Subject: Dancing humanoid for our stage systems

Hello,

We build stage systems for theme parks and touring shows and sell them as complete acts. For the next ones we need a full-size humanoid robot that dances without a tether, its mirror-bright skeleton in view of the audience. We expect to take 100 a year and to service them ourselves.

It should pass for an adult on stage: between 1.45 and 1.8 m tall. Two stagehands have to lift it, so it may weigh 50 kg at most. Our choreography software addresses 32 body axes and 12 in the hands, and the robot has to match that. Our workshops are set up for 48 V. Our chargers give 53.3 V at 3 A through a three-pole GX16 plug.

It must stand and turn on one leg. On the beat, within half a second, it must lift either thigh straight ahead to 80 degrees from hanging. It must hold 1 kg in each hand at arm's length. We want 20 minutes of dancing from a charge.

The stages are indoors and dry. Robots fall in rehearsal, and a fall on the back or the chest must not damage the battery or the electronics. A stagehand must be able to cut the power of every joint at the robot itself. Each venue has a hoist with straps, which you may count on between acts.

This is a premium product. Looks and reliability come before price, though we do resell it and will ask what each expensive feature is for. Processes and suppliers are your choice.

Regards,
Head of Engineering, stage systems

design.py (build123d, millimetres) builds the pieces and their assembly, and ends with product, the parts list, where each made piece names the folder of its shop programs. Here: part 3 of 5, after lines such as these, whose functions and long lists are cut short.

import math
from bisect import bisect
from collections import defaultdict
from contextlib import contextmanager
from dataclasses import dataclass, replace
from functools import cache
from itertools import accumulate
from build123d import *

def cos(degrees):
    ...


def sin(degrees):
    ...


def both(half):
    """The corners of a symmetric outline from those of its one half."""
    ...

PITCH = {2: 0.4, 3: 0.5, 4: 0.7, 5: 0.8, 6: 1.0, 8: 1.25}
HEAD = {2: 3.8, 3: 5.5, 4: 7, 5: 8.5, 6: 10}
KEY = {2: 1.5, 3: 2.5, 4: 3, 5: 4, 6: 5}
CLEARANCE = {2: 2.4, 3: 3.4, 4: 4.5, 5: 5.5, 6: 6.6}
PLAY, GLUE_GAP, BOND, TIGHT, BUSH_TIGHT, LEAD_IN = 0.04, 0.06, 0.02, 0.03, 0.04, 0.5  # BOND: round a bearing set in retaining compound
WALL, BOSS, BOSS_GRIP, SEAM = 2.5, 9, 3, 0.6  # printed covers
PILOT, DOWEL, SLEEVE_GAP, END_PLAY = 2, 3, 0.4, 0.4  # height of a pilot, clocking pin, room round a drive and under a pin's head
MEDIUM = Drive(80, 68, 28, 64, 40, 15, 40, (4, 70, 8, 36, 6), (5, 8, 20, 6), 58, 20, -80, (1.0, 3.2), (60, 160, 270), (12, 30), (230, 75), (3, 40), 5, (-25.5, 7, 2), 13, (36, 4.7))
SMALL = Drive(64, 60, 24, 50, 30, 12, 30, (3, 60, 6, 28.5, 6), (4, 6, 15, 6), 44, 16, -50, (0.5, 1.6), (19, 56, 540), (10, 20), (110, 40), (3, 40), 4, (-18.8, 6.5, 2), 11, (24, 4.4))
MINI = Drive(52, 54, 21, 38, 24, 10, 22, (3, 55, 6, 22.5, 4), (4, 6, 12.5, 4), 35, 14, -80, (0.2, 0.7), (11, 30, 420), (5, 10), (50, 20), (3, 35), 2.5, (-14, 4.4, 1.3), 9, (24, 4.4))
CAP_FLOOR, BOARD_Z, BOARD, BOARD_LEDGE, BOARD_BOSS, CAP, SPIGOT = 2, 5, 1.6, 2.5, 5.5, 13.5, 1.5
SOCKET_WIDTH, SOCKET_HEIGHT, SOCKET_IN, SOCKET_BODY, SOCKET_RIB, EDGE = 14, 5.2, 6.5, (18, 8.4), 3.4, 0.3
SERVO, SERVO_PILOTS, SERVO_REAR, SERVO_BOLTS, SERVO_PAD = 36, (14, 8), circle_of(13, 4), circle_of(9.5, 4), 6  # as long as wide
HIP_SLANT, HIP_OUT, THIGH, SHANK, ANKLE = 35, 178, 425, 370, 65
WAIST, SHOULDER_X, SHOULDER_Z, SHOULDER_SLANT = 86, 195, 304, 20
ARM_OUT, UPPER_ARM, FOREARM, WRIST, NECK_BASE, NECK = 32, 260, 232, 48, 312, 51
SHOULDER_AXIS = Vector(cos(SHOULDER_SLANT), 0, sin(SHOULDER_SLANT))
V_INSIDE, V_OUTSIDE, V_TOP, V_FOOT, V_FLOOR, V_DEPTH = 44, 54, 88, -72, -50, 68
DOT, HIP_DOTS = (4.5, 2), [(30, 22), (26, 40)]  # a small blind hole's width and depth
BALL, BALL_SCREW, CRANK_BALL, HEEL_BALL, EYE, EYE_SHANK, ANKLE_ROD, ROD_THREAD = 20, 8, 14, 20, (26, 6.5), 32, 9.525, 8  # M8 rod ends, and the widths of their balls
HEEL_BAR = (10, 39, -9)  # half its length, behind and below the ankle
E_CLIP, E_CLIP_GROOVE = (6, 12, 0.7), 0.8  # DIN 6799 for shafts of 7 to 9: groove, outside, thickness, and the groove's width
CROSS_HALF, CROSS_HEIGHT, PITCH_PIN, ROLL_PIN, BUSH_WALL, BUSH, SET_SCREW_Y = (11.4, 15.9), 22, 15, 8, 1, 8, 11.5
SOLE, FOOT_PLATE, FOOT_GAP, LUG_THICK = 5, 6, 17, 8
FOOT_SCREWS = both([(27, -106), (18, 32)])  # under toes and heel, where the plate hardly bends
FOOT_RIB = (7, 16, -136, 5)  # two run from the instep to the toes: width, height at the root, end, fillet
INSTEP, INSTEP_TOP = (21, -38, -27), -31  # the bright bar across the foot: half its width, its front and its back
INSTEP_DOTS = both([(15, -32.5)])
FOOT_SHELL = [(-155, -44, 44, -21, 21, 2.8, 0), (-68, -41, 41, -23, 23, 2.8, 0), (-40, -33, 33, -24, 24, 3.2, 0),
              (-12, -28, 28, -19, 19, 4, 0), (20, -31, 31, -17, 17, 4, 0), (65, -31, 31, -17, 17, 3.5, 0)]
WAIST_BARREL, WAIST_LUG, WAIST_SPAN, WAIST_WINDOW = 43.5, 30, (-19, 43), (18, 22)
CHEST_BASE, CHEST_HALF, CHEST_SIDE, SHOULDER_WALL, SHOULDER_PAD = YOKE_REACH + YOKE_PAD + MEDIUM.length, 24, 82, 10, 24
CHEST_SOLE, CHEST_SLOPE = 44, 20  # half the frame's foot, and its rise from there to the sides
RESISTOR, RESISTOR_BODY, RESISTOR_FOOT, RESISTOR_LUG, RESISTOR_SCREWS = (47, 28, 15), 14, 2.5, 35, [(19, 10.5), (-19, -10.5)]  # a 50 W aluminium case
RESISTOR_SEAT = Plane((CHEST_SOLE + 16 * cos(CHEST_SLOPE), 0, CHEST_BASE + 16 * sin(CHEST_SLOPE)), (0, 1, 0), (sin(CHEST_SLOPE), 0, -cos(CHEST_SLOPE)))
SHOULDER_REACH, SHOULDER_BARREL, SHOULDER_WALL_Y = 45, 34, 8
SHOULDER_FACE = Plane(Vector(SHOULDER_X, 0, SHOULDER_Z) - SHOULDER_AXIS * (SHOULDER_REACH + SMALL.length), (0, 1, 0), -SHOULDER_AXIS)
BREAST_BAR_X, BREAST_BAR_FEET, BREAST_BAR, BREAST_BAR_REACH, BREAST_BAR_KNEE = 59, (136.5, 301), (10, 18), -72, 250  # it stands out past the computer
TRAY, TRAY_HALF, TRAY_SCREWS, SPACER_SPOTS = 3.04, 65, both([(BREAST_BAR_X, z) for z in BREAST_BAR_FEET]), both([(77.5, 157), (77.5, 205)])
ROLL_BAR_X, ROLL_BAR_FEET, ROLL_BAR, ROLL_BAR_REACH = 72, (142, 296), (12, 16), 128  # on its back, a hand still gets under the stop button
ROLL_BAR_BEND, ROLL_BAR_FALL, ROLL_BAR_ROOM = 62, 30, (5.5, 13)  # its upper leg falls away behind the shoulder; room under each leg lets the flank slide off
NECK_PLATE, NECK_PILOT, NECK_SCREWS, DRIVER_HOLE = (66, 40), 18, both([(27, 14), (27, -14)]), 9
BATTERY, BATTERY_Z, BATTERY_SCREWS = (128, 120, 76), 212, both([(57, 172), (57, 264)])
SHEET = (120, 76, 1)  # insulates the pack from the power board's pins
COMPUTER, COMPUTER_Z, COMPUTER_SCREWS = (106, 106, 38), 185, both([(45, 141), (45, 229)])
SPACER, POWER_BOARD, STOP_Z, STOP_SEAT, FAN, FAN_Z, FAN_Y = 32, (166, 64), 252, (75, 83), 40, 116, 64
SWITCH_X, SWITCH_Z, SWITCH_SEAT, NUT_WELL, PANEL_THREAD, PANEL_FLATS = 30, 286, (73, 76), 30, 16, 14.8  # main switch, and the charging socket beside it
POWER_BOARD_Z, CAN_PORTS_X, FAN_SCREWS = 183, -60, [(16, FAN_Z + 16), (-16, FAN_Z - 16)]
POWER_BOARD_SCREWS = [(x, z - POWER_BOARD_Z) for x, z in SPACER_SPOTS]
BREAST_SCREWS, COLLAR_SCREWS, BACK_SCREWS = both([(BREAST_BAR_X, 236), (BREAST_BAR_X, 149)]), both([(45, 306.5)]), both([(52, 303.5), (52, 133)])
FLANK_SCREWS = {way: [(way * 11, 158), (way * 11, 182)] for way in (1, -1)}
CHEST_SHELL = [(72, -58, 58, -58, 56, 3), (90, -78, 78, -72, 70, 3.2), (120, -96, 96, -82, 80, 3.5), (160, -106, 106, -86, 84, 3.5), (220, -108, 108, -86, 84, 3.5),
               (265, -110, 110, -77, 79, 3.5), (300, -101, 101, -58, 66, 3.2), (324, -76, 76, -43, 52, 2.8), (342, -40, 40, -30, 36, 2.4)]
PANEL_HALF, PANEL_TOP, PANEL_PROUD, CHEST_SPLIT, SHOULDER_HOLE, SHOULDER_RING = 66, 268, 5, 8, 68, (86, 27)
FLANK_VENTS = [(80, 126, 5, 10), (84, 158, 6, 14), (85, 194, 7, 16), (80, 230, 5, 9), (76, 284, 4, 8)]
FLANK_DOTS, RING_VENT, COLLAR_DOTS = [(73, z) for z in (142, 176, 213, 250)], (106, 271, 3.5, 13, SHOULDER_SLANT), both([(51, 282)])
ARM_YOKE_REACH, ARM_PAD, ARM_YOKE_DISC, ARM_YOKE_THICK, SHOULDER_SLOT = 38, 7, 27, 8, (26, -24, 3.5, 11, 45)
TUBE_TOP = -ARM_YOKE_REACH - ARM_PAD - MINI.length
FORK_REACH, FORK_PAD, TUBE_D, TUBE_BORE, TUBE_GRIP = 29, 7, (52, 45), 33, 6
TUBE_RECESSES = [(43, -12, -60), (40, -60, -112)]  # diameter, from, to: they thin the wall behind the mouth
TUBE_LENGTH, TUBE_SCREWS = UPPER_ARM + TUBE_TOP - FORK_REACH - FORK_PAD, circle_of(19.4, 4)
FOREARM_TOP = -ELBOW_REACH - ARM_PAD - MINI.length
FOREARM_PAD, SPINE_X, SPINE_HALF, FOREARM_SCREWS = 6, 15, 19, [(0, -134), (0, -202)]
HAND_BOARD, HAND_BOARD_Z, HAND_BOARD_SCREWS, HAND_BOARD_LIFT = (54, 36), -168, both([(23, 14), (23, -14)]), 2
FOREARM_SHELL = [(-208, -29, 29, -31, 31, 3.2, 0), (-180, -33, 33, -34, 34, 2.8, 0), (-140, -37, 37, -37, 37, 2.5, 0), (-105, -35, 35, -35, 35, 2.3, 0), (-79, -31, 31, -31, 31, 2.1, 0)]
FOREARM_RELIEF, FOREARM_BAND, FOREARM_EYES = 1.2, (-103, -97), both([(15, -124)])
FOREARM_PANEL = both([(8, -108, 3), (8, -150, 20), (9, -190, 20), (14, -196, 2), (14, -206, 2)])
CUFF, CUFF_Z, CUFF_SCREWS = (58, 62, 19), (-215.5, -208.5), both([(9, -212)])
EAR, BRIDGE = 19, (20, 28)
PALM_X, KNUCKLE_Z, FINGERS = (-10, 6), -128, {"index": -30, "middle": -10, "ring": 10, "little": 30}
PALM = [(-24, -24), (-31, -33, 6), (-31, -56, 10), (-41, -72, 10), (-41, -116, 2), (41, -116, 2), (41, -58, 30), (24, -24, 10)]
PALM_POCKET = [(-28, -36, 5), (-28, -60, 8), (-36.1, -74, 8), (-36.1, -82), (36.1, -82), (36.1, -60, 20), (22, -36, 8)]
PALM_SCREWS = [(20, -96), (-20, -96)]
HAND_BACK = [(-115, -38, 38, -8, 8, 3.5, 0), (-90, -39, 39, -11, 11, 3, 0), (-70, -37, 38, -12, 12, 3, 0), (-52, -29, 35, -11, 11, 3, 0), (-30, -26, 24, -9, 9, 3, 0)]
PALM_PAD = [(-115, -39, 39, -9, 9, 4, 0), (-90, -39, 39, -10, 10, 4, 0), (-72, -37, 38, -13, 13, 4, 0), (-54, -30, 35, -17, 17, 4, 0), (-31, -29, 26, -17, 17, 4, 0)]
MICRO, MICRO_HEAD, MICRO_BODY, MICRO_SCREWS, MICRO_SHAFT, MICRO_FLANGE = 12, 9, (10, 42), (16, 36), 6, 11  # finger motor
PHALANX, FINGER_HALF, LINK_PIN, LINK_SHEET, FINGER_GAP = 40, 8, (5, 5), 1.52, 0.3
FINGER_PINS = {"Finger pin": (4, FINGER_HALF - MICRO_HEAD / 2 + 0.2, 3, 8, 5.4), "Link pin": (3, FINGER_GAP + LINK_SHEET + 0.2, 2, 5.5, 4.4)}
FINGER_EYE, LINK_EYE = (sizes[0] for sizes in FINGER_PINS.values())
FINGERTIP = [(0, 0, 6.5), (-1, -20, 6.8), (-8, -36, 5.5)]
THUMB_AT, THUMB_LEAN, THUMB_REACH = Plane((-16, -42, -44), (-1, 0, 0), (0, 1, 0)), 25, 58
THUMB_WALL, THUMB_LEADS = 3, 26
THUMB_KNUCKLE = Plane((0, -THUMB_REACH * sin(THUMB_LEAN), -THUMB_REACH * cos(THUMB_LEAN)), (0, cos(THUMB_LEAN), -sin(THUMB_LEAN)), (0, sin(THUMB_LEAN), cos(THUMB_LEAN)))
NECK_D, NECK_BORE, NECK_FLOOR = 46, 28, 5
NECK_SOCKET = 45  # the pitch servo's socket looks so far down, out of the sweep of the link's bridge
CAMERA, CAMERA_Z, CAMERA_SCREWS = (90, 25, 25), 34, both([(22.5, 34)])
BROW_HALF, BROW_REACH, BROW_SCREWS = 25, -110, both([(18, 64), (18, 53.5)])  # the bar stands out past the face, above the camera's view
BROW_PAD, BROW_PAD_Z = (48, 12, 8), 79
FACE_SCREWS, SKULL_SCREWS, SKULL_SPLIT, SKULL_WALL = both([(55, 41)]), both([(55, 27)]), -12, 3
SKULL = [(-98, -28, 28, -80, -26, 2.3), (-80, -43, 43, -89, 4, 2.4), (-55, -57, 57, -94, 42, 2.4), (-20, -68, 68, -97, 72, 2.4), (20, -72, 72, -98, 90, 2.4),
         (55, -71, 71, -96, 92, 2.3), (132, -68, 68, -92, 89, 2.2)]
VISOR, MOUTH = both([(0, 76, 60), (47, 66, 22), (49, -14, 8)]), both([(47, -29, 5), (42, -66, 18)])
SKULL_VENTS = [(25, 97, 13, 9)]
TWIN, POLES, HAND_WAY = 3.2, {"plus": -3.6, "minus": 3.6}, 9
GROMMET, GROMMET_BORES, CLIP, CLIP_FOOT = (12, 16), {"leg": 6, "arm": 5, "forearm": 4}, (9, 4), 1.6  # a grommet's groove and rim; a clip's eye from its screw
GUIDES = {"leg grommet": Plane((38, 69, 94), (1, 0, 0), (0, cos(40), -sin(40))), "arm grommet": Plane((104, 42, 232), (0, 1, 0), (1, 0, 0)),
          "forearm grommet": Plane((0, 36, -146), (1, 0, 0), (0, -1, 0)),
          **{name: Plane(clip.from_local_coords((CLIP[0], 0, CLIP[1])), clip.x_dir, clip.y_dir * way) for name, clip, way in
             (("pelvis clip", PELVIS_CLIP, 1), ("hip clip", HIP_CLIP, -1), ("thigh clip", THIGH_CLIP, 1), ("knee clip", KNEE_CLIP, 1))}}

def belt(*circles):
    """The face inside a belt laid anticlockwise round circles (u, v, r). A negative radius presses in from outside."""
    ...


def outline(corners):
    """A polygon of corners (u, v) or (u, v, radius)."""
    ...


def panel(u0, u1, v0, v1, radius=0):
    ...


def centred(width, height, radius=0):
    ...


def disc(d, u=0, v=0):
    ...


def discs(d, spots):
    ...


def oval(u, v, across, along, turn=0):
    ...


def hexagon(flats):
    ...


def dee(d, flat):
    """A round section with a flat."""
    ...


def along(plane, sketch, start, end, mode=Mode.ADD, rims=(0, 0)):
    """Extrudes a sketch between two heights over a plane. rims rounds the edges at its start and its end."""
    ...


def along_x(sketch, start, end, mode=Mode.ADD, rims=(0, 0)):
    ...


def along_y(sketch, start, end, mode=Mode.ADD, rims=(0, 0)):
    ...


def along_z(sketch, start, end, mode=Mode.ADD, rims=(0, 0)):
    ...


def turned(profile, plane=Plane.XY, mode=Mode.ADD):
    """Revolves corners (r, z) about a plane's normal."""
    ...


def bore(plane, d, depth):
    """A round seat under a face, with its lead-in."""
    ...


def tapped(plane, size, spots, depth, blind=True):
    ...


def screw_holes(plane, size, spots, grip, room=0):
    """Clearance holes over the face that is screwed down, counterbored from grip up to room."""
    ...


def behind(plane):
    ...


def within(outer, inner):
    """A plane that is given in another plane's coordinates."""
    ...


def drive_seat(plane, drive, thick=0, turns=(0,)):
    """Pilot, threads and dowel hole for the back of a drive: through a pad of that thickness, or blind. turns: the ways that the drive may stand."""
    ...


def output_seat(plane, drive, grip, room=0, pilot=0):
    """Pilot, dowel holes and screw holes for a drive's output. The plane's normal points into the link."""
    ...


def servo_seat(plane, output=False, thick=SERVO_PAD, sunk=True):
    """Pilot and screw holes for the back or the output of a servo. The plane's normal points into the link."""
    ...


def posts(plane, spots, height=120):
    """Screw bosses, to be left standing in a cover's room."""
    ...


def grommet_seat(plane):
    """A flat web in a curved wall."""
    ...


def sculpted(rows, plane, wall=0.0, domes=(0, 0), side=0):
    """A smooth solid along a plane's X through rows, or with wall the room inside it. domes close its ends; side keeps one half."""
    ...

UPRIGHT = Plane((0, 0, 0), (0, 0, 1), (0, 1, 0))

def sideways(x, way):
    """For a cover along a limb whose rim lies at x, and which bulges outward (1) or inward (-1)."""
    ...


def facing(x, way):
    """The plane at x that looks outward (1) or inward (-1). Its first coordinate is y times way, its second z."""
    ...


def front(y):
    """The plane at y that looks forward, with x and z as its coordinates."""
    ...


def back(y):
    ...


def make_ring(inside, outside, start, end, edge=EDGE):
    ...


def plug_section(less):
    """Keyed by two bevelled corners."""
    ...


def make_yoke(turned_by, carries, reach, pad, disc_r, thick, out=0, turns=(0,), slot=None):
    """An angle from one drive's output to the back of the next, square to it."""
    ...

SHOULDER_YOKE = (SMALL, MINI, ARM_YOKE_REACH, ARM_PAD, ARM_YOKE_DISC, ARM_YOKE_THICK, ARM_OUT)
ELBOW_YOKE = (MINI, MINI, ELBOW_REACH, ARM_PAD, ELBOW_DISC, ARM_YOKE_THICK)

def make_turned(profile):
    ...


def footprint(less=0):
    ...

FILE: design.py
def make_foot_frame():
    base, lug = SOLE - ANKLE, FOOT_GAP
    (half, heel, below), (wide, toe, rear), (rib, high, end, blend) = HEEL_BAR, INSTEP, FOOT_RIB
    deck, outside = base + FOOT_PLATE, lug + LUG_THICK
    with BuildPart() as foot:
        along_x(outline([(-lug, deck + 14, 8.5), (-lug, 12), (-outside, 12), (-outside, INSTEP_TOP, 8.5), (-outside - 10, INSTEP_TOP), (-outside - 10, base),
                         (heel + 10, base), (heel + 10, deck), (heel + 2, deck, 8.5), (outside + 7, -27, 9), (heel + 8, below - 7, 7), (heel + 8, below + 8.5, 7),
                         (heel - 7, below + 8.5, 5), (heel - 7, below, 3.4), (outside, below, 3.4), (outside, 12), (lug, 12), (lug, deck + 14, 8.5)]), -half, half)
        along_y(belt((0, 0, half), (0, -100, half)), -60, 60, Mode.INTERSECT)
        along_z(footprint(6), base, deck)
        along_z(outline(both([(wide, toe), (wide, rear, 2), (half, rear, 8.5), (half, rear + 9)])), deck, INSTEP_TOP)
        along_x(outline([(end, deck), (toe, base + high, blend), (toe, INSTEP_TOP), (toe + 1, INSTEP_TOP), (toe + 1, deck)]), -wide, wide)
        along_z(panel(rib - wide, wide - rib, end - 20, toe, 8.5), deck, 0, Mode.SUBTRACT)
        along_z(discs(DOT[0], INSTEP_DOTS), INSTEP_TOP, INSTEP_TOP - DOT[1], Mode.SUBTRACT)
        bore(front(-outside), ROLL_PIN + 2 * BUSH_WALL, 2 * outside)
        along_x(disc(BALL_SCREW + 0.1, heel, below), -half, half, Mode.SUBTRACT)
        screw_holes(behind(Plane.XY.offset(deck)), 3, [(u, -v) for u, v in FOOT_SCREWS], 3, FOOT_PLATE)
    return foot.part


def make_foot_shell():
    form = dict(rows=FOOT_SHELL, plane=Plane((0, 0, SOLE - ANKLE), (0, 1, 0), (0, 0, 1)), domes=(64, 30), side=1)
    deck, (half, heel, _), (wide, toe, rear) = Plane.XY.offset(SOLE - ANKLE + FOOT_PLATE), HEEL_BAR, INSTEP
    with BuildPart() as shell:
        add(sculpted(**form))
        add(sculpted(wall=2, **form) - posts(deck, FOOT_SCREWS), mode=Mode.SUBTRACT)
        along_z(outline(both([(wide + 1, toe - 1, 1), (wide + 1, rear + 1, 3), (half + 1, rear + 1, 7.5), (half + 1, heel + 9, 1)])), -ANKLE, 0, Mode.SUBTRACT)
        along(deck, discs(2.3, FOOT_SCREWS), 0, 8, Mode.SUBTRACT)
    return shell.part


def make_sole():
    with BuildPart() as sole:
        along_z(footprint(), 0, SOLE)
        along_z(discs(7, FOOT_SCREWS), 0, SOLE, Mode.SUBTRACT)  # for the driver
    return sole.part


# ======== Waist and chest
WAIST_FACE = Plane((0, MEDIUM.length - V_DEPTH, 0), (1, 0, 0), (0, 1, 0))
WAIST_PITCH_SEAT = Plane((MEDIUM.length / 2, 0, WAIST), (0, 1, 0), (-1, 0, 0))
CHEST_FACE = Plane((0, 0, CHEST_BASE), (0, 1, 0), (0, 0, 1))
SHOULDER_FACES = [SHOULDER_FACE, Plane(SHOULDER_FACE.origin.rotate(Axis.Z, 180), (0, 1, 0), SHOULDER_FACE.z_dir.rotate(Axis.Z, 180))]
NECK_SEAT = Plane((0, 0, NECK_BASE + SERVO_PAD), (1, 0, 0), (0, 0, -1))


def make_waist_cross():
    under, lug_y = WAIST - WAIST_BARREL - 1, WAIST_FACE.origin.Y
    with BuildPart() as cross:
        along_x(belt((0, WAIST, WAIST_BARREL), (-18, under + 16, 16), (18, under + 16, 16)), *WAIST_SPAN, rims=(1.5, 3))
        along_y(outline([(WAIST_SPAN[0] + 2, under + 1), (WAIST_SPAN[0] + 2, 30, 9), (-WAIST_LUG, 12, 20), (-WAIST_LUG, -WAIST_LUG, WAIST_LUG), (WAIST_LUG, -WAIST_LUG, WAIST_LUG), (WAIST_LUG, under + 1)]), lug_y, lug_y + 12)
        along(WAIST_PITCH_SEAT, disc(MEDIUM.d + 2 * SLEEVE_GAP), 0, MEDIUM.length, Mode.SUBTRACT)
        along_y(panel(WAIST_WINDOW[0], MEDIUM.length / 2 - 0.5, WAIST - WAIST_WINDOW[1], WAIST + WAIST_WINDOW[1], 5), -50, 50, Mode.SUBTRACT)
        drive_seat(WAIST_PITCH_SEAT, MEDIUM, WAIST_SPAN[1] - MEDIUM.length / 2)
        output_seat(WAIST_FACE, MEDIUM, 4, 12, 12)
    return cross.part


def make_chest_frame():
    """A ring round the battery, with pads for waist, shoulders and neck"""
    def at_pad(inside, up, *radius):
        corner = SHOULDER_FACE.origin - SHOULDER_AXIS * inside + Vector(-sin(SHOULDER_SLANT), 0, cos(SHOULDER_SLANT)) * up
        return (corner.X, corner.Z, *radius)

    def opposite(y, up):
        """Where a shoulder screw's axis meets the wall across the chest."""
        x, z = at_pad(0, up)
        return y, z - (x + CHEST_SIDE - 4.5) * sin(SHOULDER_SLANT) / cos(SHOULDER_SLANT)

    top = Plane.XY.offset(NECK_BASE)
    with BuildPart() as frame:
        along_y(outline(both([(CHEST_SOLE, CHEST_BASE, 10), (CHEST_SIDE, CHEST_BASE + (CHEST_SIDE - CHEST_SOLE) * sin(CHEST_SLOPE) / cos(CHEST_SLOPE), 8),
                              (CHEST_SIDE, 214, 12), at_pad(0, -SHOULDER_PAD, 2), at_pad(0, SHOULDER_PAD + 8, 6), (40, NECK_BASE, 20)])), -CHEST_HALF, CHEST_HALF)
        along_y(outline(both([(40, CHEST_BASE + 8, 10), (CHEST_SIDE - 9, 148, 8.5), (CHEST_SIDE - 9, 216, 10), at_pad(SHOULDER_WALL, -SHOULDER_PAD - 1, 8.5),
                              at_pad(SHOULDER_WALL, SHOULDER_PAD - 0.5, 8.5), (38, NECK_BASE - 7, 20)])), -CHEST_HALF, CHEST_HALF, Mode.SUBTRACT)
        output_seat(CHEST_FACE, MEDIUM, 8, pilot=8)
        bore(top, NECK_PILOT, 7)
        tapped(top, 4, NECK_SCREWS, 7, blind=False)
        for face, way in zip(SHOULDER_FACES, (1, -1)):
            output_seat(face, SMALL, SHOULDER_WALL, pilot=SHOULDER_WALL)
            tapped(facing(way * CHEST_SIDE, way), 3, FLANK_SCREWS[1] + FLANK_SCREWS[-1], 9, blind=False)
        # A straight driver reaches the screws of waist and shoulders through the walls opposite them
        along(CHEST_FACE, discs(DRIVER_HOLE, MEDIUM.bolts), 100, NECK_BASE - CHEST_BASE, Mode.SUBTRACT)
        along_x(Sketch([oval(*opposite(*bolt), 3.75, 6) for bolt in SMALL.bolts]), -100, 100, Mode.SUBTRACT)
        screw_holes(front(CHEST_HALF), 6, both([(ROLL_BAR_X, z) for z in ROLL_BAR_FEET]), 2 * CHEST_HALF)
        tapped(front(-CHEST_HALF), 3, TRAY_SCREWS + COLLAR_SCREWS, 7)
        tapped(back(CHEST_HALF), 3, SPACER_SPOTS + BACK_SCREWS, 7)
        tapped(RESISTOR_SEAT, 3, RESISTOR_SCREWS, 6)
    return frame.part


def make_roll_bar():
    """Two of them take a fall on the back, and the hoist's straps"""
    (low, high), half, inside = ROLL_BAR_FEET, ROLL_BAR[1] / 2, ROLL_BAR_REACH - ROLL_BAR[1]
    fall, inner_bend = sin(ROLL_BAR_FALL) / cos(ROLL_BAR_FALL), ROLL_BAR_BEND - ROLL_BAR[1] * sin(ROLL_BAR_FALL / 2) / cos(ROLL_BAR_FALL / 2)
    outer = [(CHEST_HALF, low - half), (ROLL_BAR_REACH, low - half, 28), (ROLL_BAR_REACH, high + half - (ROLL_BAR_REACH - ROLL_BAR_BEND) * fall, 30),
             (ROLL_BAR_BEND, high + half, 46), (CHEST_HALF, high + half)]
    inner = [(CHEST_HALF, high - half), (inner_bend, high - half, 30), (inside, high - half - (inside - inner_bend) * fall, 14), (inside, low + half, 12), (CHEST_HALF, low + half)]
    with BuildPart() as bar:
        along_x(outline(outer + inner), -ROLL_BAR[0] / 2, ROLL_BAR[0] / 2)
        fillet([e for e in bar.edges().filter_by(Axis.X, reverse=True) if e.center().Y > CHEST_HALF + 1], 2)
        tapped(front(CHEST_HALF), 6, [(0, z) for z in ROLL_BAR_FEET], 14)
    return bar.part


def make_breast_bar():
    """Two of them carry the breast plate and take a fall on it. They bridge the tray, and clamp it only where it lies on the frame"""
    (low, high), half, foot, inside = BREAST_BAR_FEET, BREAST_BAR[0] / 2, -CHEST_HALF - TRAY, BREAST_BAR_REACH + BREAST_BAR[1]
    with BuildPart() as bar:
        along_x(outline([(foot, low - half), (BREAST_BAR_REACH, low - half, 8), (BREAST_BAR_REACH, BREAST_BAR_KNEE, 30), (foot - 13, high + half, 3), (foot, high + half),
                         (foot, high - half), (inside, BREAST_BAR_KNEE - 5, 30), (inside, low + half, 12), (foot, low + half)]), -half, half)
        screw_holes(front(foot), 3, [(0, z) for z in BREAST_BAR_FEET], 7, foot - BREAST_BAR_REACH)
        tapped(front(BREAST_BAR_REACH), 3, [(0, z) for x, z in BREAST_SCREWS if x > 0], 6)
    return bar.part


def make_insulating_sheet():
    with BuildPart() as sheet:
        along_z(centred(*SHEET[:2], 4), 0, SHEET[2])
    return sheet.part


def make_neck_plate():
    """The neck's first servo is screwed to it on the bench"""
    with BuildPart() as plate:
        along_z(centred(*NECK_PLATE, 6), NECK_BASE, NECK_BASE + SERVO_PAD)
        along_z(disc(NECK_PILOT - PLAY), NECK_BASE - PILOT, NECK_BASE)
        chamfer(plate.edges().sort_by(Axis.Z)[0], LEAD_IN)
        bore(behind(NECK_SEAT), SERVO_PILOTS[0], SERVO_PAD + PILOT)
        screw_holes(NECK_SEAT, 3, SERVO_REAR, BOSS_GRIP, SERVO_PAD)
        screw_holes(Plane.XY.offset(NECK_BASE), 4, NECK_SCREWS, SERVO_PAD)
    return plate.part


def make_tray():
    """Carries the computer in front and the battery behind, and comes out forward between the flanks"""
    with BuildPart() as tray:
        along_z(outline(both([(TRAY_HALF, 131, 4), (TRAY_HALF, 307, 4), (51, 307, 4), (51, 272, 6)])), 0, TRAY)
        along_z(Sketch([panel(-32, 32, 150, 180, 6), panel(-32, 32, 190, 222, 6), panel(-26, 26, 244, 262, 6)]), 0, TRAY, Mode.SUBTRACT)
        screw_holes(Plane.XY, 3, TRAY_SCREWS + BATTERY_SCREWS + COMPUTER_SCREWS, TRAY)
    return tray.part


def make_power_board():
    with BuildPart() as board:
        along_z(panel(-POWER_BOARD[0] / 2, POWER_BOARD[0] / 2, -POWER_BOARD[1] / 2, POWER_BOARD[1] / 2), 0, BOARD)
        along_z(discs(3.2, POWER_BOARD_SCREWS), 0, BOARD, Mode.SUBTRACT)
    return board.part


@cache
def chest_skin(wall=0.0):
    return sculpted(CHEST_SHELL, UPRIGHT, wall)


def chest_piece(bosses, y0, y1, sketch, proud=0):
    """The part of the chest's shell that lies behind a sketch, with its bosses."""
    add(chest_skin(-proud))
    along_y(sketch, y0, y1, Mode.INTERSECT)
    add(chest_skin(WALL).cut(*bosses), mode=Mode.SUBTRACT)


def recess(sketch, floor):
    """Sinks a field into the front of the chest, to a depth under the shell's skin."""
    add(along_y(sketch, -100, -10, Mode.PRIVATE) - chest_skin(floor), mode=Mode.SUBTRACT)


def make_breast_plate():
    fixing, half, top = front(BREAST_BAR_REACH), PANEL_HALF - SEAM, PANEL_TOP - SEAM
    with BuildPart() as plate:
        chest_piece([posts(fixing, BREAST_SCREWS)], -100, CHEST_SPLIT - SEAM, panel(-half, half, 0, top), PANEL_PROUD)
        recess(panel(-80, 80, 60, 280) - outline(both([(0, 80, 12), (48, 92, 12), (half - 3, 116, 20), (half - 3, top - 12, 8), (half - 13, top - 2, 6)])), -0.5)
        recess(Sketch([oval(k * 41, 245, 10, 17, k * 25) for k in (1, -1)]), 0.8)
        recess(Sketch([outline(both([(17, 238, 3), (23, 261, 2)])), panel(-17, 17, 228, 232, 1.5), panel(-15, 15, 219, 223, 1.5), outline(both([(0, 96, 3), (12, 102, 3), (14, 210, 3)])),
                       *(panel(k * 34, k * 51, z, z + 8, 2) for k in (1, -1) for z in (112, 142, 172))]), -2.5)
        screw_holes(fixing, 3, BREAST_SCREWS, BOSS_GRIP, 80)
    return plate.part


def make_collar():
    fixing, half = front(-CHEST_HALF), PANEL_HALF - SEAM
    with BuildPart() as collar:
        chest_piece([posts(fixing, COLLAR_SCREWS)], -100, CHEST_SPLIT - SEAM, panel(-half, half, PANEL_TOP, 400), PANEL_PROUD)
        lapels = Sketch([outline([(k * 11, 272, 2), (k * 20, 272, 2), (k * 25, 299, 8), (k * 47, 337, 2), (k * 36, 341, 2), (k * 15, 304, 8)]) for k in (1, -1)])
        pads = Sketch([outline([(k * 27, 273, 4), (k * 60, 273, 6), (k * 60, 316, 6), (k * 46, 322, 3), (k * 31, 296, 8)]) for k in (1, -1)])
        add(along_y(panel(-80, 80, 260, 360) - lapels - pads, -100, 20, Mode.PRIVATE) - chest_skin(-0.5), mode=Mode.SUBTRACT)
        recess(pads, -2.5)
        along_y(outline(both([(9, 316, 6), (30, 350)])), -100, -10, Mode.SUBTRACT)
        along_y(discs(6, COLLAR_DOTS), -100, -10, Mode.SUBTRACT)
        screw_holes(fixing, 3, COLLAR_SCREWS, BOSS_GRIP, 80)
    return collar.part


def panel_neck(play=0):
    """The threaded neck of a 16 mm panel unit, with the two flats that keep it from turning."""
    return (disc(PANEL_THREAD + play) & centred(PANEL_FLATS + play, 2 * PANEL_THREAD)).face()


def make_back_plate():
    """Holds the stop button, the main switch, the charging socket and the fan"""
    fixing, half = back(CHEST_HALF), PANEL_HALF - SEAM
    with BuildPart() as plate:
        chest_piece([posts(fixing, BACK_SCREWS), posts(back(FAN_Y), FAN_SCREWS)], CHEST_SPLIT, 100, panel(-half, half, 0, 400))
        along_y(disc(30, 0, STOP_Z), *STOP_SEAT)
        switches = both([(SWITCH_X, SWITCH_Z)])
        along_y(discs(NUT_WELL + 2 * WALL, switches), SWITCH_SEAT[0] - 12, SWITCH_SEAT[1])
        along_y(discs(NUT_WELL, switches), 50, SWITCH_SEAT[0], Mode.SUBTRACT)  # takes a 19 mm socket
        along_y(discs(24, switches), SWITCH_SEAT[1], 100, Mode.SUBTRACT)
        along_y(Sketch([Pos(spot) * panel_neck(0.3) for spot in ((0, STOP_Z), *switches)]), 60, 100, Mode.SUBTRACT)
        along_y(Sketch([oval(0, FAN_Z + rise, 2, 11, 90) for rise in range(-14, 15, 7)]), 60, 100, Mode.SUBTRACT)
        along(back(FAN_Y), discs(2.3, FAN_SCREWS), 0, 7, Mode.SUBTRACT)
        left = GUIDES["leg grommet"]
        for seat in (left, Plane(left.origin - (2 * left.origin.X, 0, 0), left.x_dir, left.z_dir)):
            grommet_seat(seat)
            along(seat, panel(-3.5, 3.5, 0, 45), -15, 15, Mode.SUBTRACT)  # the plate comes off with the cable left plugged in
        screw_holes(fixing, 3, BACK_SCREWS, BOSS_GRIP, 80)
    return plate.part


def make_flank(way):
    """The rear (1) or the front (-1) half of a side, with half of the ring round the shoulder's drive."""
    fixing, screws = facing(CHEST_SIDE, 1), FLANK_SCREWS[way]
    with BuildPart() as flank:
        add(chest_skin())
        along(SHOULDER_FACE, disc(SHOULDER_RING[0]), -1, -SHOULDER_RING[1], rims=(0, 5))
        along_y(panel(PANEL_HALF, 150, 0, 400), way * SEAM / 2, way * 100, Mode.INTERSECT)
        add(chest_skin(WALL) - posts(fixing, screws), mode=Mode.SUBTRACT)
        along(SHOULDER_FACE, disc(SHOULDER_HOLE), 12, -40, Mode.SUBTRACT)
        along_y(Sketch([oval(*vent) for vent in (FLANK_VENTS[2:4] if way > 0 else FLANK_VENTS)]), way * 45, way * 100, Mode.SUBTRACT)
        along_x(Sketch([oval(way * 30, 182, 6, 20), oval(way * 18, 130, 6, 11, 90)]), 90, 130, Mode.SUBTRACT)
        if way > 0:
            grommet_seat(GUIDES["arm grommet"])
            along_y(Sketch([panel(0, ROLL_BAR_X + ROLL_BAR[0] / 2 + 0.6, z - ROLL_BAR[1] / 2 - under, z + ROLL_BAR[1] / 2 + 0.6, 2)
                            for z, under in zip(ROLL_BAR_FEET, ROLL_BAR_ROOM)]), CHEST_HALF, 100, Mode.SUBTRACT)
        else:
            along_y(Sketch([*discs(5, FLANK_DOTS).faces(), oval(*RING_VENT)]), -20, -100, Mode.SUBTRACT)
        screw_holes(fixing, 3, screws, BOSS_GRIP, 40)
    return flank.part


# ======== Arm
SHOULDER_PITCH_SEAT = Plane((0, 0, SHOULDER_REACH), (0, 1, 0), (0, 0, 1))
SHOULDER_ROLL_SEAT = Plane((0, -SMALL.length / 2, 0), (1, 0, 0), (0, 1, 0))
TUBE_FACE = Plane((0, 0, TUBE_TOP), (1, 0, 0), (0, 0, -1))
ELBOW_SEAT = Plane((-MINI.length / 2, 0, 0), (0, 1, 0), (1, 0, 0))
FORK_FACE = Plane((0, 0, FORK_REACH + FORK_PAD), (1, 0, 0), (0, 0, -1))
FOREARM_FACE = Plane((0, 0, FOREARM_TOP), (1, 0, 0), (0, 0, -1))
HAND_BOARD_AT = Plane((SPINE_X - HAND_BOARD_LIFT, 0, HAND_BOARD_Z), (0, 0, 1), (-1, 0, 0))
TUBE_PROFILE = [(0, 0), (TUBE_D[0] / 2 - 1, 0), (TUBE_D[0] / 2, -1), (TUBE_D[0] / 2, -22), (TUBE_D[0] / 2 - 1.5, -26), (TUBE_D[1] / 2, -TUBE_LENGTH),
                (TUBE_BORE / 2 + LEAD_IN, -TUBE_LENGTH), (TUBE_BORE / 2, LEAD_IN - TUBE_LENGTH), (TUBE_BORE / 2, -TUBE_GRIP), (0, -TUBE_GRIP)]


def make_shoulder_bracket():
    """A saddle for the roll drive; z points at the chest."""
    wall, r = SHOULDER_ROLL_SEAT.origin.Y, SMALL.d / 2 + 1
    with BuildPart() as bracket:
        along_y(belt((0, 0, SHOULDER_BARREL), (0, 80, SHOULDER_BARREL)), wall - SHOULDER_WALL_Y, r, rims=(3.5, 0))
        along_z(outline([(-r - 0.5, -60), (r + 0.5, -60), (r + 0.5, r - 0.5, r - 1), (-r - 0.5, r - 0.5, r - 1)]), -50, SHOULDER_REACH, Mode.INTERSECT)
        along_x(outline([(wall, -50), (wall, 9, 8.5), (-14, 11, 10), (6, 34, 8.5), (50, 34), (50, -50)]), -50, 50, Mode.SUBTRACT)
        along_y(disc(SMALL.d + 2 * SLEEVE_GAP), wall, 50, Mode.SUBTRACT)
        drive_seat(SHOULDER_ROLL_SEAT, SMALL, SHOULDER_WALL_Y, (0, 180))
        drive_seat(SHOULDER_PITCH_SEAT, SMALL)
    return bracket.part


def make_shoulder_yoke():
    return make_yoke(*SHOULDER_YOKE, slot=SHOULDER_SLOT)


def make_elbow_yoke():
    return make_yoke(*ELBOW_YOKE, turns=(90, -90))


def make_arm_tube():
    with BuildPart() as tube:
        turned(TUBE_PROFILE)
        for d, start, end in TUBE_RECESSES:
            along_z(disc(d), start, end, Mode.SUBTRACT)
        output_seat(behind(Plane.XY), MINI, TUBE_GRIP, pilot=TUBE_GRIP)
        tapped(behind(Plane.XY.offset(-TUBE_LENGTH)), 3, TUBE_SCREWS, 8)
    return tube.part


def make_elbow_fork():
    wall, r, top = ELBOW_SEAT.origin.X, MINI.d / 2 + 1, FORK_REACH + FORK_PAD
    with BuildPart() as fork:
        along_x(belt((0, 0, r), (0, 80, r - 8)), wall - ARM_PAD, 40, rims=(3, 0))
        along_z(belt((0, 0, TUBE_D[1] / 2 + 0.5), (-40, r + 1, 2), (-40, -r - 1, 2)).fuse(panel(-42, -25, -r - 3, r + 3)).face(), -40, top, Mode.INTERSECT)
        along_y(panel(wall, 60, -60, FORK_REACH), -50, 50, Mode.SUBTRACT)
        along_z(disc(TUBE_BORE - PLAY), top, top + PILOT)
        drive_seat(ELBOW_SEAT, MINI, ARM_PAD, (0, 180))
        along_z(disc(22), FORK_REACH, top + PILOT, Mode.SUBTRACT)
        screw_holes(FORK_FACE, 3, TUBE_SCREWS, 4, FORK_PAD)
    return fork.part

def make_forearm():
    ear = SERVO / 2
    with BuildPart() as forearm:
        along_y(outline([(-30, FOREARM_TOP), (-30, FOREARM_TOP - FOREARM_PAD), (SPINE_X, FOREARM_TOP - FOREARM_PAD), (SPINE_X, 23 - FOREARM), (ear, 23 - FOREARM), (ear, -FOREARM - 30),
                         (ear + SERVO_PAD, -FOREARM - 30), (ear + SERVO_PAD, FOREARM_TOP)]), -30, 30)
        along_z(belt((0, 0, 21), (ear + SERVO_PAD - 3, -SPINE_HALF + 4, 4), (ear + SERVO_PAD - 3, SPINE_HALF - 4, 4)), 0, -300, Mode.INTERSECT)
        along_x(panel(-30, 30, -300, FOREARM_TOP - FOREARM_PAD) - belt((0, -FOREARM, EAR), (0, 0, SPINE_HALF)), 0, 30, Mode.SUBTRACT)
        along(HAND_BOARD_AT, discs(6, HAND_BOARD_SCREWS), 0, -HAND_BOARD_LIFT)
        along_x(oval(0, HAND_BOARD_Z, 8, 24), 0, 30, Mode.SUBTRACT)
        output_seat(FOREARM_FACE, MINI, FOREARM_PAD, pilot=FOREARM_PAD)
        servo_seat(Plane((ear, 0, -FOREARM), (0, 1, 0), (1, 0, 0)))
        tapped(HAND_BOARD_AT, 2, HAND_BOARD_SCREWS, 5)
        tapped(facing(ear + SERVO_PAD, 1), 3, FOREARM_SCREWS + CUFF_SCREWS, ear + SERVO_PAD - SPINE_X, blind=False)
    return forearm.part


def make_forearm_shell(way):
    """The outer (1) or the inner (-1) half."""
    form, fixing = dict(rows=FOREARM_SHELL, **sideways(way * SEAM / 2, way)), facing(SERVO / 2 + SERVO_PAD if way > 0 else SPINE_X, way)
    with BuildPart() as shell:
        add(sculpted(**form))
        raised = [(z, *(v + math.copysign(FOREARM_RELIEF, v) for v in sizes), fullness, mid) for z, *sizes, fullness, mid in FOREARM_SHELL]
        fields = [along_x(outline(FOREARM_PANEL), way * 20, way * 50, Mode.PRIVATE), along_z(panel(way * 2, way * 50, -50, 50), *FOREARM_BAND, Mode.PRIVATE),
                  along_y(Sketch([*(oval(*eye, 7, 16) for eye in FOREARM_EYES), oval(way * 14, -180, 2, 22)]), -50, 50, Mode.PRIVATE)]
        skin = sculpted(**form | {"rows": raised})
        for field in fields:
            add(skin & field)
        add(sculpted(wall=2, **form) - posts(fixing, FOREARM_SCREWS), mode=Mode.SUBTRACT)
        along_y(Sketch([*(oval(*eye, 3.5, 12) for eye in FOREARM_EYES), disc(4, way * 12, -88)]), -50, 50, Mode.SUBTRACT)
        if way < 0:
            add(posts(fixing, FOREARM_SCREWS, SPINE_X + 2))
        along_x(Sketch([oval(k * 15, z, 4, length) for k in (1, -1) for z, length in ((-122, 14), (-168, 18))]), way * 22, way * 50, Mode.SUBTRACT)
        along(GUIDES["forearm grommet"], disc(GROMMET[0]), -10, 90, Mode.SUBTRACT)  # serves the left and the right arm
        screw_holes(fixing, 3, FOREARM_SCREWS, BOSS_GRIP + 1, 70)
    return shell.part


def make_wrist_cuff():
    """The bright band at the end of the forearm's shells."""
    width, depth, corner = CUFF
    ear = SERVO / 2 + SERVO_PAD
    with BuildPart() as cuff:
        along_z(centred(*CUFF), *CUFF_Z)
        along_z(outline([(3 - width / 2, k * (depth / 2 - 3), corner - 3) for k in (1, -1)] + [(ear - 9, 3 - depth / 2, 9), (ear, -EAR, 5), (ear, EAR, 5), (ear - 9, depth / 2 - 3, 9)]),
                *CUFF_Z, Mode.SUBTRACT)
        along_y(disc(CLEARANCE[3], 0, sum(CUFF_Z) / 2), -depth, depth, Mode.SUBTRACT)
        screw_holes(facing(ear, 1), 3, CUFF_SCREWS, width / 2 - ear)
    return cuff.part


def make_hand_board():
    with BuildPart() as board:
        along_z(panel(-HAND_BOARD[0] / 2, HAND_BOARD[0] / 2, -HAND_BOARD[1] / 2, HAND_BOARD[1] / 2), 0, BOARD)
        along_z(discs(2.2, HAND_BOARD_SCREWS), 0, BOARD, Mode.SUBTRACT)
    return board.part


LINK_FACES = [Plane((-SERVO / 2, 0, 0), (0, 1, 0), (-1, 0, 0)), Plane((0, SERVO / 2, -WRIST), (1, 0, 0), (0, 1, 0))]


def make_servo_link():
    """Joins two servos whose axes cross square: in each wrist, and in the neck."""
    near, far = SERVO / 2, SERVO / 2 + SERVO_PAD
    with BuildPart() as link:
        along_z(outline([(-far, -EAR, 3), (EAR, -EAR + 3, 12), (EAR, far, 2), (-far, far, 8)]), -BRIDGE[1], -BRIDGE[0])
        along_x(belt((0, 0, 16), (0, -BRIDGE[0] - 30, 16)) - panel(-30, 30, -90, -BRIDGE[0]), -far, -near)
        along_y(belt((0, -WRIST, EAR - 2), (0, 30, EAR - 2)) - panel(-30, 30, -BRIDGE[1], 90), near, far)
        servo_seat(LINK_FACES[0], output=True)
        servo_seat(LINK_FACES[1])
    return link.part


# ======== Hand
HAND_FACE = Plane((0, -SERVO / 2, 0), (1, 0, 0), (0, -1, 0))
MOTOR_SCREWS = [(y, KNUCKLE_Z + MICRO_SCREWS[1]) for y in FINGERS.values()]
THUMB_SCREWS = [(THUMB_AT.origin.Y + along_motor, THUMB_AT.origin.Z) for along_motor in MICRO_SCREWS]
THUMB_PAD, THUMB_PAD_SCREWS = within(THUMB_KNUCKLE, facing(-MICRO / 2, -1)), [(0, z) for z in MICRO_SCREWS]
CHEEK = (-FINGER_HALF, -MICRO_HEAD / 2 - FINGER_GAP)
SHAFT_END = front(CHEEK[0] + 0.2)
FINGER_LINK = math.hypot(2 * LINK_PIN[0], PHALANX)


def make_palm():
    near, floor = SERVO / 2, -MICRO / 2
    with BuildPart() as palm:
        along_x(outline(PALM), *PALM_X)
        along_y(belt((0, 0, 16), (PALM_X[0] - 7, -22, -7), (PALM_X[0], -26, 0), (PALM_X[1], -26, 0), (PALM_X[1] + 7, -23, -7)), -near - SERVO_PAD, -near)
        along_x(outline(PALM_POCKET), floor, PALM_X[1], Mode.SUBTRACT)
        along_x(Sketch([panel(y - MICRO / 2 - 0.1, y + MICRO / 2 + 0.1, -130, -81) for y in FINGERS.values()]), floor, PALM_X[1], Mode.SUBTRACT)
        along_x(oval(12, -58, 6, 12), *PALM_X, Mode.SUBTRACT)
        servo_seat(HAND_FACE, output=True)
        screw_holes(facing(PALM_X[0], 1), 2, MOTOR_SCREWS + THUMB_SCREWS, floor - PALM_X[0])
        tapped(facing(PALM_X[1], 1), 3, PALM_SCREWS, PALM_X[1] - PALM_X[0], blind=False)
    return palm.part


def make_hand_cover(way):
    """The back of the hand (1) or the palm's pad (-1)."""
    x = PALM_X[way > 0]
    form = dict(rows=HAND_BACK if way > 0 else PALM_PAD, domes=(8, 6), **sideways(x, way))
    with BuildPart() as cover:
        add(sculpted(**form))
        add(sculpted(wall=1.8, **form) - posts(facing(x - 2 * way, way), PALM_SCREWS), mode=Mode.SUBTRACT)
        if way < 0:
            along_x(panel(-60, 3, THUMB_AT.origin.Z - 7, THUMB_AT.origin.Z + 7), x, x - MICRO - 0.5, Mode.SUBTRACT)
        else:
            along_z(panel(x - 5, x + 20, HAND_WAY - 5, HAND_WAY + 5), -41, -20, Mode.SUBTRACT)
        screw_holes(facing(x, way), 3, PALM_SCREWS, BOSS_GRIP, 30)
    return cover.part


def make_proximal():
    with BuildPart() as phalanx:
        along_y(belt((0, 0, 7.5), (0, -PHALANX, 6.5)), CHEEK[0], MICRO_HEAD / 2, rims=(1, 2.5))
        for start, end in ((-11, 20), (-60, 10.4 - PHALANX)):
            along_y(panel(-20, 20, start, end), CHEEK[1], MICRO_HEAD, Mode.SUBTRACT)
        along_y(dee(MICRO_SHAFT + PLAY, 0.5), *CHEEK, Mode.SUBTRACT)
        along_y(disc(FINGER_EYE, 0, -PHALANX), *CHEEK, Mode.SUBTRACT)
    return phalanx.part


def make_fingertip():
    (root, middle, tip), half = FINGERTIP, MICRO_HEAD / 2
    with BuildPart() as phalanx:
        along_y(belt(root, (middle[0] - 36.6, middle[1] + 7, -30), tip, middle), -7, 7, rims=(4, 4))
        for way in (1, -1):
            along_y(panel(-20, 20, -9, 20), way * half, way * 10, Mode.SUBTRACT)
        along_y(belt((0, 0, 6.7), (*LINK_PIN, 2.8)), -half, half)
        along_y(Sketch([disc(3), disc(2, *LINK_PIN)]), -half, half, Mode.SUBTRACT)
    return phalanx.part


def make_finger_link():
    with BuildPart() as link:
        along_z(belt((0, 0, LINK_EYE), (FINGER_LINK, 0, LINK_EYE)), 0, LINK_SHEET)
        along_z(discs(LINK_EYE, [(0, 0), (FINGER_LINK, 0)]), 0, LINK_SHEET, Mode.SUBTRACT)
    return link.part


def shouldered_profile(name):
    """The head lies on z = 0; the shoulder sets the joint's end play."""
    journal, shoulder, shank, length, head = FINGER_PINS[name]
    r, knurl, end = (journal - PLAY) / 2, (shank + TIGHT) / 2, -shoulder - length
    return [(0, end), (knurl - EDGE, end), (knurl, end + LEAD_IN), (knurl, -shoulder), (r, -shoulder), (r, 0), (head / 2, 0), (head / 2, 1.2 - LEAD_IN), (head / 2 - LEAD_IN, 1.2), (0, 1.2)]


def make_thumb_base():
    """A cheek on the swing motor's shaft, with a fork for the thumb's motor."""
    def on_fork(across, up, *radius):
        corner = THUMB_KNUCKLE.from_local_coords((across, 0, up))
        return (corner.Y, corner.Z, *radius)

    near, far, tips, crotch = MICRO / 2, MICRO / 2 + THUMB_WALL, MICRO_BODY[0] + 2, MICRO_BODY[1] + 2
    root = [(y, (crotch + THUMB_WALL - THUMB_REACH - y * sin(THUMB_LEAN)) / cos(THUMB_LEAN), 2) for y in CHEEK]
    with BuildPart() as base:
        along_x(outline([(CHEEK[1], 9), (CHEEK[0], 9), root[0], on_fork(-far, crotch + THUMB_WALL, 1.5), on_fork(-far, tips, 1.5), on_fork(-near, tips), on_fork(-near, crotch, 2),
                         on_fork(near + 0.2, crotch, 2), on_fork(near + 0.2, tips), on_fork(far, tips, 1.5), on_fork(far, crotch + THUMB_WALL, 1.5), root[1]]), -9, 9)
        along_y(belt((0, 0, 7.5), (0, -THUMB_REACH, 7.5)), -40, 10, Mode.INTERSECT)
        along_y(dee(MICRO_SHAFT + PLAY, 0.5), *CHEEK, Mode.SUBTRACT)
        screw_holes(THUMB_PAD, 2, THUMB_PAD_SCREWS, THUMB_WALL)
        along(THUMB_PAD, disc(4, 0, THUMB_LEADS), THUMB_WALL, -MICRO - THUMB_WALL, Mode.SUBTRACT)  # way for the leads
    return base.part


# ======== Neck and head
NECK_FACE = Plane.XY.offset(-NECK)
NECK_EAR = Plane((-SERVO / 2, 0, 0), (0, cos(NECK_SOCKET), -sin(NECK_SOCKET)), (-1, 0, 0))


def make_neck_column():
    """Its origin is on the neck's pitch axis."""
    near, far = SERVO / 2, SERVO / 2 + SERVO_PAD
    with BuildPart() as column:
        along_z(belt((0, 0, NECK_D / 2 - 2), (4 - far, EAR - 4, 4), (4 - far, 4 - EAR, 4)), -NECK, EAR)
        along_y(panel(-near, 40, -33, 40), -40, 40, Mode.SUBTRACT)
        along_x(panel(-30, 30, -10, 30) - belt((0, 0, EAR - 0.5), (0, -30, EAR + 3)), -30, 0, Mode.SUBTRACT)
        along_z(disc(NECK_BORE), NECK_FLOOR - NECK, 0, Mode.SUBTRACT)
        servo_seat(NECK_FACE, output=True, thick=NECK_FLOOR, sunk=False)
        servo_seat(NECK_EAR)
    return column.part


def make_head_plate():
    with BuildPart() as plate:
        along_y(outline(both([(16, -16, 16), (16, 14, 6), (61, 20, 6), (61, 48, 6), (31, 71, 8)])), -SERVO / 2 - SERVO_PAD, -SERVO / 2)
        servo_seat(HAND_FACE, output=True)
        screw_holes(back(-SERVO / 2 - SERVO_PAD), 3, CAMERA_SCREWS, SERVO_PAD)
        screw_holes(back(-SERVO / 2 - SERVO_PAD), 4, BROW_SCREWS, SERVO_PAD)
        along_y(disc(12, 0, CAMERA_Z), -30, 0, Mode.SUBTRACT)
        tapped(back(-SERVO / 2), 3, FACE_SCREWS + SKULL_SCREWS, SERVO_PAD, blind=False)
    return plate.part


def make_brow_bar():
    """It passes over the camera and out through the visor, and meets the floor before the face does"""
    foot = -SERVO / 2 - SERVO_PAD
    with BuildPart() as bar:
        along_x(outline([(foot, 48), (foot, 69), (-97, 69, 6), (-97, 88, 3), (BROW_REACH, 88, 3), (BROW_REACH, 69), (-94, 60), (foot - 12, 60, 6), (foot - 12, 48, 2)]), -BROW_HALF, BROW_HALF)
        along_z(panel(-11, 11, -92, foot - 14, 8.5), 40, 90, Mode.SUBTRACT)
        tapped(back(foot), 4, BROW_SCREWS, 8)
    return bar.part


def make_brow_pad():
    with BuildPart() as pad:
        along_z(centred(*BROW_PAD[:2], 3), 0, BROW_PAD[2])
    return pad.part


@cache
def skull_skin(wall=0.0):
    return sculpted(SKULL, UPRIGHT, wall, domes=(0, 72))


def skull_half(fixing, screws, y0, y1):
    add(skull_skin())
    along_y(panel(-90, 90, -120, 150), y0, y1, Mode.INTERSECT)
    add(skull_skin(SKULL_WALL) - posts(fixing, screws), mode=Mode.SUBTRACT)
    add(posts(fixing, screws, 10))
    along_x(outline([(-46, -120), (-41, -47, 16), (30, -33, 40), (110, -22), (110, -120)]), -90, 90, Mode.SUBTRACT)  # open under the nape
    screw_holes(fixing, 3, screws, BOSS_GRIP, 120)


def make_face():
    with BuildPart() as face:
        skull_half(front(-SERVO / 2 - SERVO_PAD), FACE_SCREWS, -120, SKULL_SPLIT - SEAM)
        along_y(Sketch([outline(VISOR), outline(MOUTH), *(oval(x, z, short, long, math.copysign(70, x)) for x, z, long, short in both(SKULL_VENTS))]), -120, -36, Mode.SUBTRACT)
        along_x(oval(-36, 2, 11, 20, 80), -90, 90, Mode.SUBTRACT)
    return face.part


def make_skull_back():
    with BuildPart() as skull:
        skull_half(back(-SERVO / 2), SKULL_SCREWS, SKULL_SPLIT, 120)
        along_y(Sketch([oval(k * 24, z, 12, 19) for k in (1, -1) for z in (12, 64)]), 40, 120, Mode.SUBTRACT)
        along_x(Sketch([oval(22, 72, 14, 22, 70), oval(20, -2, 13, 22, 90)]), -90, 90, Mode.SUBTRACT)
        along_z(Sketch([oval(k * 22, 16, 10, 17) for k in (1, -1)]), 105, 150, Mode.SUBTRACT)
    return skull.part


# ======== Standard parts and bought units, to their sizes
SERVO_SOCKET = Plane((SERVO / 2 - 2, 0, 12), (0, 1, 0), (1, 0, 0))
UNDERSIDE = Plane((0, 0, 0), (-1, 0, 0), (0, 0, -1))


def make_screw(size, length):
    r, tip = HEAD[size] / 2, 0.6 * PITCH[size]
    with BuildPart() as screw:
        turned([(0, -length), (size / 2 - tip, -length), (size / 2, tip - length), (size / 2, 0), (r, 0), (r, size), (0, size)])
        along_z(hexagon(KEY[size]), 0.45 * size, size, Mode.SUBTRACT)
    return screw.part


def make_round_head(d, length, head, height):
    """Grooved pins, pan-head and button-head screws."""
    return make_turned([(0, -length), (d / 2 - 0.3, -length), (d / 2, 0.5 - length), (d / 2, 0), (head / 2, 0), (head / 2, 0.3 * height), (head / 4, height), (0, height)])


def make_nut(size, flats, height):
    with BuildPart() as nut:
        along_z(hexagon(flats) - disc(size), 0, height)
    return nut.part


def make_bush(d, length, outside):
    """A wrapped bush or a drawn cup."""
    return make_ring(d + PLAY, outside, -length, 0)


def make_dowel(d, length):
    r, lead = d / 2, d / 10
    return make_turned([(0, 0), (r - lead, 0), (r, lead), (r, length - lead), (r - lead, length), (0, length)])


def make_spring_pin(d, length):
    """As it sits in its hole; free, it is 0.5 wider."""
    with BuildPart() as pin:
        add(make_ring(0.6 * d, d + BUSH_TIGHT, 0, length))
        along_z(panel(0, d, -0.2, 0.2), 0, length, Mode.SUBTRACT)
    return pin.part


def make_e_clip():
    groove, outside, thick = E_CLIP
    with BuildPart() as clip:
        along_z(disc(outside) - disc(groove) - panel(0, outside, -0.43 * groove, 0.43 * groove), 0, thick)
    return clip.part


def make_washer_screw(size, length, washer):
    """A button-head screw with a captive washer."""
    r, thick, top = 0.95 * size, size / 4, 0.8 * size
    with BuildPart() as screw:
        turned([(0, -length), (size / 2 - 0.3, -length), (size / 2, 0.3 - length), (size / 2, 0), (washer / 2, 0), (washer / 2, thick), (r, thick), (r / 2, top), (0, top)])
        along_z(hexagon(KEY[size] - 0.5), thick, top, Mode.SUBTRACT)
    return screw.part


def make_set_screw(size, length):
    with BuildPart() as screw:
        turned([(0, -length), (size / 2 - 0.45, -length), (size / 2, 0.45 - length), (size / 2, 0), (0, 0)])
        along_z(hexagon(size / 2), 0, -2.3, Mode.SUBTRACT)
    return screw.part


def make_grommet(cable):
    hole, groove, rim = (d / 2 for d in (cable + 0.2, *GROMMET))
    return make_turned([(hole, -3, 1), (rim, -3, 1), (rim, -1), (groove, -1), (groove, 1), (rim, 1), (rim, 3, 1), (hole, 3, 1)])


def make_cable_clip():
    with BuildPart() as clip:
        along_y(disc(2 * CLIP[1], *CLIP), -BOSS / 2, BOSS / 2)
        along_z(panel(-BOSS / 2, CLIP[0], -BOSS / 2, BOSS / 2), 0, CLIP_FOOT)
        along_y(disc(GROMMET_BORES["leg"] + 0.2, *CLIP), -BOSS, BOSS, Mode.SUBTRACT)
        screw_holes(Plane.XY, 3, [(0, 0)], CLIP_FOOT)
    return clip.part


def make_rod_end():
    with BuildPart() as eye:
        along_z(belt((0, 0, EYE[0] / 2), (EYE_SHANK - 14, 0, 4.5)), -EYE[1] / 2, EYE[1] / 2)
        along_x(disc(12.5), EYE_SHANK - 15, EYE_SHANK)
        Sphere(BALL / 2 + 0.03, mode=Mode.SUBTRACT)
        tapped(facing(EYE_SHANK, 1), ROD_THREAD, [(0, 0)], 13, blind=False)
    return eye.part


def make_rod_ball(width):
    """It bears on faces of 14 mm; the wide one has necks, for the ankle's roll."""
    with BuildPart() as ball:
        Sphere(BALL / 2)
        turned([(r, z) for z, r in both([(width / 2, 0), (width / 2, 7), (width / 2 - 1.2, 7), (width / 2 - 1.2, 5.75)])])
        along_z(disc(2 * BALL) - disc(BALL_SCREW + 0.05), -width / 2, width / 2, Mode.INTERSECT)
    return ball.part


def make_servo_case():
    r, pilot = SERVO / 2, (SERVO_PILOTS[0] - PLAY) / 2
    with BuildPart() as case:
        turned([(0, -PILOT), (pilot, -PILOT), (pilot, 0), (r - 1, 0), (r, 1), (r, SERVO - 2), (r - 1, SERVO - 1), (13.1, SERVO - 1), (13.1, SERVO - 3), (14.6, SERVO - 5), (13.1, SERVO - 7),
                (13.1, SERVO - 9), (0, SERVO - 9)])
        tapped(behind(Plane.XY), 3, SERVO_REAR, 6, blind=False)
        along(SERVO_SOCKET, plug_section(0.4), 0, 4, Mode.SUBTRACT)
    return case.part


def make_servo_output():
    pilot = (SERVO_PILOTS[1] - PLAY) / 2
    with BuildPart() as output:
        turned([(0, SERVO - 8.9), (13, SERVO - 8.9), (13, SERVO - 7), (14.5, SERVO - 5), (13, SERVO - 3), (13, SERVO), (pilot, SERVO), (pilot, SERVO + PILOT), (0, SERVO + PILOT)])
        tapped(Plane.XY.offset(SERVO), 3, SERVO_BOLTS, 6, blind=False)
    return output.part


def make_finger_motor():
    half = MICRO / 2
    with BuildPart() as case:
        along_y(belt((0, 0, MICRO_HEAD), (0, MICRO_BODY[0], half)), -MICRO_HEAD / 2, MICRO_HEAD / 2)
        along_z(panel(-half, half, -half, half, 1), *MICRO_BODY)
        along_y(disc(7.1), -MICRO_HEAD / 2, 3, Mode.SUBTRACT)
        along_y(disc(MICRO_FLANGE + 0.2), -MICRO_HEAD / 2, -3, Mode.SUBTRACT)
        along_y(disc(2, -LINK_PIN[0], LINK_PIN[1]), -MICRO_HEAD / 2, MICRO_HEAD / 2, Mode.SUBTRACT)
        for way in (1, -1):
            tapped(facing(way * half, way), 2, [(0, z) for z in MICRO_SCREWS], 4, blind=False)
    return case.part


def make_finger_output():
    """A flat carries the torque; a screw in its end clamps the cheek to the flange."""
    with BuildPart() as output:
        along_y(disc(7), CHEEK[1], 2.9)
        along_y(disc(MICRO_FLANGE), CHEEK[1], -3.1)
        along_y(dee(MICRO_SHAFT, 0.5), SHAFT_END.origin.Y, CHEEK[1])
        tapped(SHAFT_END, 3, [(0, 0)], 7, blind=False)
    return output.part


def make_box(size, screws, radius=4):
    """A boxed unit that stands on z = 0, with M3 threads in that face."""
    with BuildPart() as box:
        along_z(panel(-size[0] / 2, size[0] / 2, -size[1] / 2, size[1] / 2, radius), 0, size[2], rims=(0, 1.5))
        tapped(UNDERSIDE, 3, screws, 6, blind=False)
    return box.part
